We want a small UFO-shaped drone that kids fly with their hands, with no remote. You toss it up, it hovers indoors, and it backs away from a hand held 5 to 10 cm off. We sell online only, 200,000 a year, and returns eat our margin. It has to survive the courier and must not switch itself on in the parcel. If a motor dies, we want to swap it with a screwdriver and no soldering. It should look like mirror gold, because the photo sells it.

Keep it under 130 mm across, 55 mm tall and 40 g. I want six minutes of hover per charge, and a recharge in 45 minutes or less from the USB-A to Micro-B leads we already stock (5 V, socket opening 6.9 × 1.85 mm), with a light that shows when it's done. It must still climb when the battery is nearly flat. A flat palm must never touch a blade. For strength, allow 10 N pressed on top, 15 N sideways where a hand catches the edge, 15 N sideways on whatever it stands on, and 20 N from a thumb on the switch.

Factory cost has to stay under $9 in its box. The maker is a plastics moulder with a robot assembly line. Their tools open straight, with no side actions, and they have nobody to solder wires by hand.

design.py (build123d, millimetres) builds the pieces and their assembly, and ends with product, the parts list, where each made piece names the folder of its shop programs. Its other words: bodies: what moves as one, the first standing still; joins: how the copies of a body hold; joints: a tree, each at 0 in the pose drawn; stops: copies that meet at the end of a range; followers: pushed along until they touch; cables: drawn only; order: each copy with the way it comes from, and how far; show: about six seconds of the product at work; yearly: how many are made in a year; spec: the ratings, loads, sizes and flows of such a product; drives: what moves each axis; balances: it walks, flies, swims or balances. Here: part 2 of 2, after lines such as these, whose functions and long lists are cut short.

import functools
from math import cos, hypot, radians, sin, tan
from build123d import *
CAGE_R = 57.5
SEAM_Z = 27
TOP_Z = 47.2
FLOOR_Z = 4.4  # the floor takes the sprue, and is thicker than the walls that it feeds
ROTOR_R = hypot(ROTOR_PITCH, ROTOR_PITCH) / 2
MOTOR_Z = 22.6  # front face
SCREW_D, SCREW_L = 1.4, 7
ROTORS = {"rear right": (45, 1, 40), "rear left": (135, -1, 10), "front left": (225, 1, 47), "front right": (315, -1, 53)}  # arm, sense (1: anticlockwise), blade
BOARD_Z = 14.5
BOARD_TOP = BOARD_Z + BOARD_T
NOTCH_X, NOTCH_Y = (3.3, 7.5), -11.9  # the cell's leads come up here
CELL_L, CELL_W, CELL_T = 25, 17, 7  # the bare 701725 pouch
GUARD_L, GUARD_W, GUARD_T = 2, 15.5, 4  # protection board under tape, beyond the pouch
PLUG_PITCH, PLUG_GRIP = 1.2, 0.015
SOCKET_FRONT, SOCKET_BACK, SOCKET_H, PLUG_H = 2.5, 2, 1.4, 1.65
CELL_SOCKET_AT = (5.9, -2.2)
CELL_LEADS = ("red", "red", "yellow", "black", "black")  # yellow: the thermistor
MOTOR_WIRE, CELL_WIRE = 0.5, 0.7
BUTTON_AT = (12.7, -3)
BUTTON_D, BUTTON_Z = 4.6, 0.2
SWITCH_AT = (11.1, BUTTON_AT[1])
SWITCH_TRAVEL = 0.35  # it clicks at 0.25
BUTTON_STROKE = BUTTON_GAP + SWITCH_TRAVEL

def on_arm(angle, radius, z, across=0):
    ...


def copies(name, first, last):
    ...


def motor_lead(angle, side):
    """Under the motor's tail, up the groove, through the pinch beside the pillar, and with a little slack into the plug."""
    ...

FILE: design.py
def cell_lead(way):
    """Up from the guard, through the board's notch and over into the plug."""
    middle, bend = way - (len(CELL_LEADS) - 1) / 2, 3 * CELL_WIRE + 0.1
    x, y = sum(NOTCH_X) / 2 + middle * (CELL_WIRE + 0.05), -CELL_L / 2
    stations = [([x, y, FLOOR_Z + (CELL_T + GUARD_T) / 2], [0, 0, 1]), ([x, y, BOARD_TOP], [0, 0, 1]), ([x, y + bend, BOARD_TOP + bend], [0, 1, 0]),
                ([CELL_SOCKET_AT[0] + middle * PLUG_PITCH, CELL_SOCKET_AT[1] - SOCKET_FRONT, BOARD_TOP + 1], [0, 1, 0])]
    return [["frame", at, heading] for at, heading in stations]


UP, DOWN = [0, 0, 1], [0, 0, -1]
GOLD = "#e3a55c polished gold"
MOTOR = "coreless motor 6 x 15, shaft 0.8, 3.7 V, 60000 rpm, 0.83 ohm"  # two of each sense, told apart by their leads' colours
CELL = "lithium polymer pouch cell 701725, 3.7 V, 200 mAh, discharge 25 C, charge 3 C, 27 long with its 5 A protection board and 10k thermistor"
SWITCH = "tactile switch 4.2 x 2.8 x 1.9, surface mount, 3 N"
PROPELLERS = ["Propeller CCW-1", "Propeller CW-1", "Propeller CCW-2", "Propeller CW-2"]
SOLDERED = [*copies("Motor socket", 1, 4), "Cell socket-1", "Switch body-1", "Charge socket-1", "Charge lamp-1", "Infrared receiver-1", "Down emitter-1", *copies("Side emitter", 1, 2), *copies("Side receiver", 1, 2)]

product = {
    "name": "UFO caged mini drone",
    "yearly": 200000,
    "pieces": {
        "Lower cage": {"folder": "lower_cage", "material": "PC/ABS", "finish": GOLD},
        "Upper cage": {"folder": "upper_cage", "material": "PC/ABS", "finish": GOLD},
        "Cover": {"folder": "cover", "material": "ABS", "finish": GOLD},
        "Propeller CCW": {"folder": "propeller_ccw", "material": "PP", "finish": "black plastic"},
        "Propeller CW": {"folder": "propeller_cw", "material": "PP", "finish": "black plastic"},
        "Button": {"folder": "button", "material": "ABS", "finish": "black plastic"},
        "Light sleeve": {"folder": "light_sleeve", "material": "TPE", "finish": "black rubber"},
        "Sensor tube": {"folder": "sensor_tube", "material": "PP", "finish": "black plastic"},
        "Cell pad": {"folder": "cell_pad", "material": "foam", "finish": "dark grey foam"},
        "Board": {"folder": "board", "material": "FR4", "finish": "green"},
        "Motor can": {"bought": MOTOR, "material": "steel, nickel plated", "finish": "nickel", "grams": 1.6},
        "Motor shaft": {"bought": MOTOR, "material": "stainless steel", "finish": "steel", "grams": 0.087},
        "Cell": {"bought": CELL, "material": "foil pouch, lithium polymer", "finish": "silver foil", "grams": 5.1},
        "Cell guard": {"bought": CELL, "material": "circuit board under polyimide tape", "finish": "yellow tape", "grams": 0.4},
        "Side emitter": {"bought": "IR LED 3 mm, 940 nm, 22 degree beam, 1.3 V, 100 mA, formed legs", "material": "epoxy", "finish": "#202028 plastic", "grams": 0.12},
        "Down emitter": {"bought": "IR LED 3 mm, 940 nm, 22 degree beam, 1.3 V, 100 mA", "material": "epoxy", "finish": "#202028 plastic", "grams": 0.1},
        "Infrared receiver": {"bought": "infrared receiver 38 kHz, 3 mm round, 3 V, 0.5 mA", "material": "epoxy", "finish": "black plastic", "grams": 0.12},
        "Side receiver": {"bought": "infrared receiver TSOP38238, 38 kHz, Minicast, 3 V, 0.5 mA", "material": "epoxy", "finish": "black plastic", "grams": 0.2},
        "Charge socket": {"bought": "USB Micro-B socket, upright, long shell 11.3 high, for boards, 1.8 A", "material": "stainless steel, LCP", "finish": "steel", "grams": 0.4},
        "Charge lamp": {"bought": "LED red and green, 1.6 x 1.5 x 0.55, surface mount, 2 V, 5 mA", "material": "epoxy", "finish": "white plastic", "grams": 0.003},
        "Switch body": {"bought": SWITCH, "material": "pa6", "finish": "steel", "grams": 0.04},
        "Switch plunger": {"bought": SWITCH, "material": "pom", "finish": "black plastic", "grams": 0.01},
        # Keyed plugs in place of soldered leads, so that robots can join them
        "Motor socket": {"bought": "board socket Pico-EZmate 78171-0002, 2 ways, 2.5 A", "material": "LCP, brass", "finish": "black plastic", "grams": 0.03},
        "Motor plug": {"bought": "crimp plug Pico-EZmate 78172-0002, 2 ways, 2.5 A", "material": "PBT, brass", "finish": "white plastic", "grams": 0.03},
        "Cell socket": {"bought": "board socket Pico-EZmate 78171-0005, 5 ways, 2 A a way", "material": "LCP, brass", "finish": "black plastic", "grams": 0.05},
        "Cell plug": {"bought": "crimp plug Pico-EZmate 78172-0005, 5 ways, 2 A a way", "material": "PBT, brass", "finish": "white plastic", "grams": 0.05},
        "Screw": {"bought": f"TAPPING {SCREW_D}x{SCREW_L}"},
    },
    "bodies": {
        "frame": ["Lower cage-1"],
        **{f"{name} rotor": [f"Motor shaft-{k}", propeller] for k, (name, propeller) in enumerate(zip(ROTORS, PROPELLERS), 1)},
        "button": ["Button-1"],
        "plunger": ["Switch plunger-1"],
    },
    "joins": [
        *[[f"Motor can-{k}", "Lower cage-1", "press"] for k in range(1, 5)],
        *[[propeller, f"Motor shaft-{k}", "press"] for k, propeller in enumerate(PROPELLERS, 1)],
        *[[copy, "Board-1", "solder"] for copy in SOLDERED],
        *[[f"Light sleeve-{k}", f"Side emitter-{k}", "press"] for k in (1, 2)],
        *[[f"Motor plug-{k}", f"Motor socket-{k}", "press"] for k in range(1, 5)],
        ["Cell plug-1", "Cell socket-1", "press"],
        # The pad is self-adhesive on one face, and the board only presses on it
        ["Cell pad-1", "Cell-1", "glue"],
    ],
    "joints": [
        *[{"name": f"{name} rotor", "type": "hinge", "on": "frame", "moves": f"{name} rotor", "at": on_arm(a, ROTOR_R, MOTOR_Z), "axis": [0, 0, sense]} for name, (a, sense, _) in ROTORS.items()],
        {"name": "button", "type": "slide", "on": "frame", "moves": "button", "at": [*BUTTON_AT, BUTTON_Z], "axis": UP, "range": [0, BUTTON_STROKE]},
        {"name": "plunger", "type": "slide", "on": "frame", "moves": "plunger", "at": [*SWITCH_AT, BOARD_Z], "axis": UP, "range": [0, SWITCH_TRAVEL]},
    ],
    "followers": [{"joint": "plunger", "between": ["Switch plunger-1", "Button-1"], "toward": -1}],
    "stops": [{"joint": "button", "at": 0, "between": ["Button-1", "Lower cage-1"]}, {"joint": "button", "at": BUTTON_STROKE, "between": ["Button-1", "Switch plunger-1"]}],
    # Direct drive, reckoned with 0.15 ohm in the cell and its plug, 0.04 in each switch and lead, and 12 % of the thrust lost on the cage.
    # Hover: 31,400 rpm, 0.38 mN m, 0.71 A at 2.5 V. Full throttle at half charge (3.7 V unloaded): 37,000 rpm, 0.53 mN m, 0.98 A, 1.4 times the weight; 1.28 times at 3.5 V.
    "drives": [{"joint": f"{name} rotor", "by": [f"Motor can-{k}", f"Motor shaft-{k}"], "rated": 0.0004, "peak": 0.00053, "speed": 222000, "brake": False} for k, name in enumerate(ROTORS, 1)],
    "balances": True,
    # Rails: VBAT, 3.7 V, 4 A at most, from the cell (5 A) through two wires a pole and the plug J5 on top of the board; +3V0, 0.1 A, from the regulator U3 on VBAT.
    # Motors: 1 A each at full throttle, on two wires to the plugs J1 to J4 (2.5 A), switched low-side by Q1 to Q4 (5.7 A) from the controller U1, with a flywheel diode each.
    # A blocked motor would draw 3.3 A. U1 reads the shunt R18 in the cell's return: it ramps each start, holds the sum to 4 A, and drops the gates within 0.1 s if the current is too high for the throttle.
    # Sensors, all on the board: gyroscope and accelerometer U2 on I2C; emitters D8 to D10, 5 mA pulses from VBAT through Q5 to Q7, whose width U1 trims to set the range; receivers U4 (down), U6 (front) and U7 (rear), switched by Q8; cell voltage through R5 and R6.
    # Stop: the button's switch SW1 resets U1 through C9, whatever its program does, and resistors then hold the gates low. Turning over or a flat cell makes U1 drop them. There are no brakes, encoders or fans.
    # Charging: VUSB, 5 V, 0.4 A (2 C, half an hour), from the socket J6 through the fuse F1, past the suppressor D11, to the charger U5 on top of the board. It reads the cell's thermistor (5 to 45 C)
    # and stops at 4.2 V or on its timer. While a lead is in, U1 keeps the motors off and shows red for charging, green for full, on the lamp D12 under the board.
    "cables": [
        *[{"d": MOTOR_WIRE, "finish": f"{colour} pvc", "through": motor_lead(a, side)}
          for a, sense, _ in ROTORS.values() for side, colour in zip((-1, 1), ("red", "blue") if sense > 0 else ("white", "black"))],
        *[{"d": CELL_WIRE, "finish": f"{colour} pvc", "through": cell_lead(way)} for way, colour in enumerate(CELL_LEADS)],
    ],
    # Each plug is crimped to the leads of its motor or cell and comes with it, but is put in a step of its own
    "order": [
        {"put": ["Lower cage-1"]},
        {"put": ["Button-1"], "from": UP, "travel": 30},
        {"group": "battery", "steps": [{"put": ["Cell pad-1"]}, {"put": ["Cell-1", "Cell guard-1"], "from": DOWN, "travel": 15}]},
        {"put": ["@battery"], "from": UP, "travel": 30},
        {"group": "front lamp", "steps": [{"put": ["Side emitter-1"]}, {"put": ["Light sleeve-1"], "from": [0, -1, 0], "travel": 15}]},
        {"group": "rear lamp", "steps": [{"put": ["Side emitter-2"]}, {"put": ["Light sleeve-2"], "from": [0, 1, 0], "travel": 15}]},
        {"group": "electronics", "steps": [
            {"put": ["Board-1"]},
            {"put": [*copies("Motor socket", 1, 4), "Cell socket-1", *copies("Side receiver", 1, 2)], "from": UP, "travel": 10},
            {"put": ["Switch body-1", "Switch plunger-1", "Charge lamp-1"], "from": DOWN, "travel": 10},
            {"put": ["Charge socket-1", *copies("Sensor tube", 1, 2)], "from": DOWN, "travel": 15},
            {"put": ["Infrared receiver-1", "Down emitter-1"], "from": DOWN, "travel": 20},
            {"put": ["@front lamp"], "from": DOWN, "travel": 15},
            {"put": ["@rear lamp"], "from": DOWN, "travel": 15},
        ]},
        {"put": ["@electronics"], "from": UP, "travel": 35},
        *[{"put": [f"Motor can-{k}", f"Motor shaft-{k}"], "from": UP, "travel": 25} for k in range(1, 5)],
        {"put": copies("Motor plug", 1, 4), "from": UP, "travel": 15},
        {"put": ["Cell plug-1"], "from": UP, "travel": 15},
        {"put": ["Cover-1"], "from": UP, "travel": 25},
        {"put": copies("Screw", 1, 4), "from": DOWN, "travel": 20},
        {"put": PROPELLERS, "from": UP, "travel": 15},
        {"put": ["Upper cage-1"], "from": UP, "travel": 25},
        {"put": copies("Screw", 5, 8), "from": DOWN, "travel": 35},
    ],
    "show": [
        {"move": {"button": BUTTON_STROKE}, "seconds": 0.5},
        {"light": True, "seconds": 0.5},
        {"move": {"button": 0}, "seconds": 0.3},
        {"move": {f"{name} rotor": 720 for name in ROTORS}, "seconds": 1.2},
        {"move": {f"{name} rotor": 5760 for name in ROTORS}, "seconds": 3.5, "steady": True},
    ],
    "spec": {
        "size": [2 * CAGE_R, 2 * CAGE_R, TOP_Z],
        "grams": 36,
        "volts": 3.7, "watts": 7.6, "run_hours": 0.08,  # in hover
        "loads": [
            {"on": "Upper cage-1", "newtons": 10, "way": DOWN, "at": [0, 0, TOP_Z]},  # a hand on the crown
            {"on": "Lower cage-1", "newtons": 15, "way": [-1, 0, 0], "at": [CAGE_R, 0, SEAM_Z - 1]},  # caught by the rim
            {"on": "Lower cage-1", "newtons": 15, "way": [1, 0, 0], "at": on_arm(45, ROTOR_R, 1)},  # a knock on a foot
            {"joint": "button", "newtons": 20},
        ],
    },
}
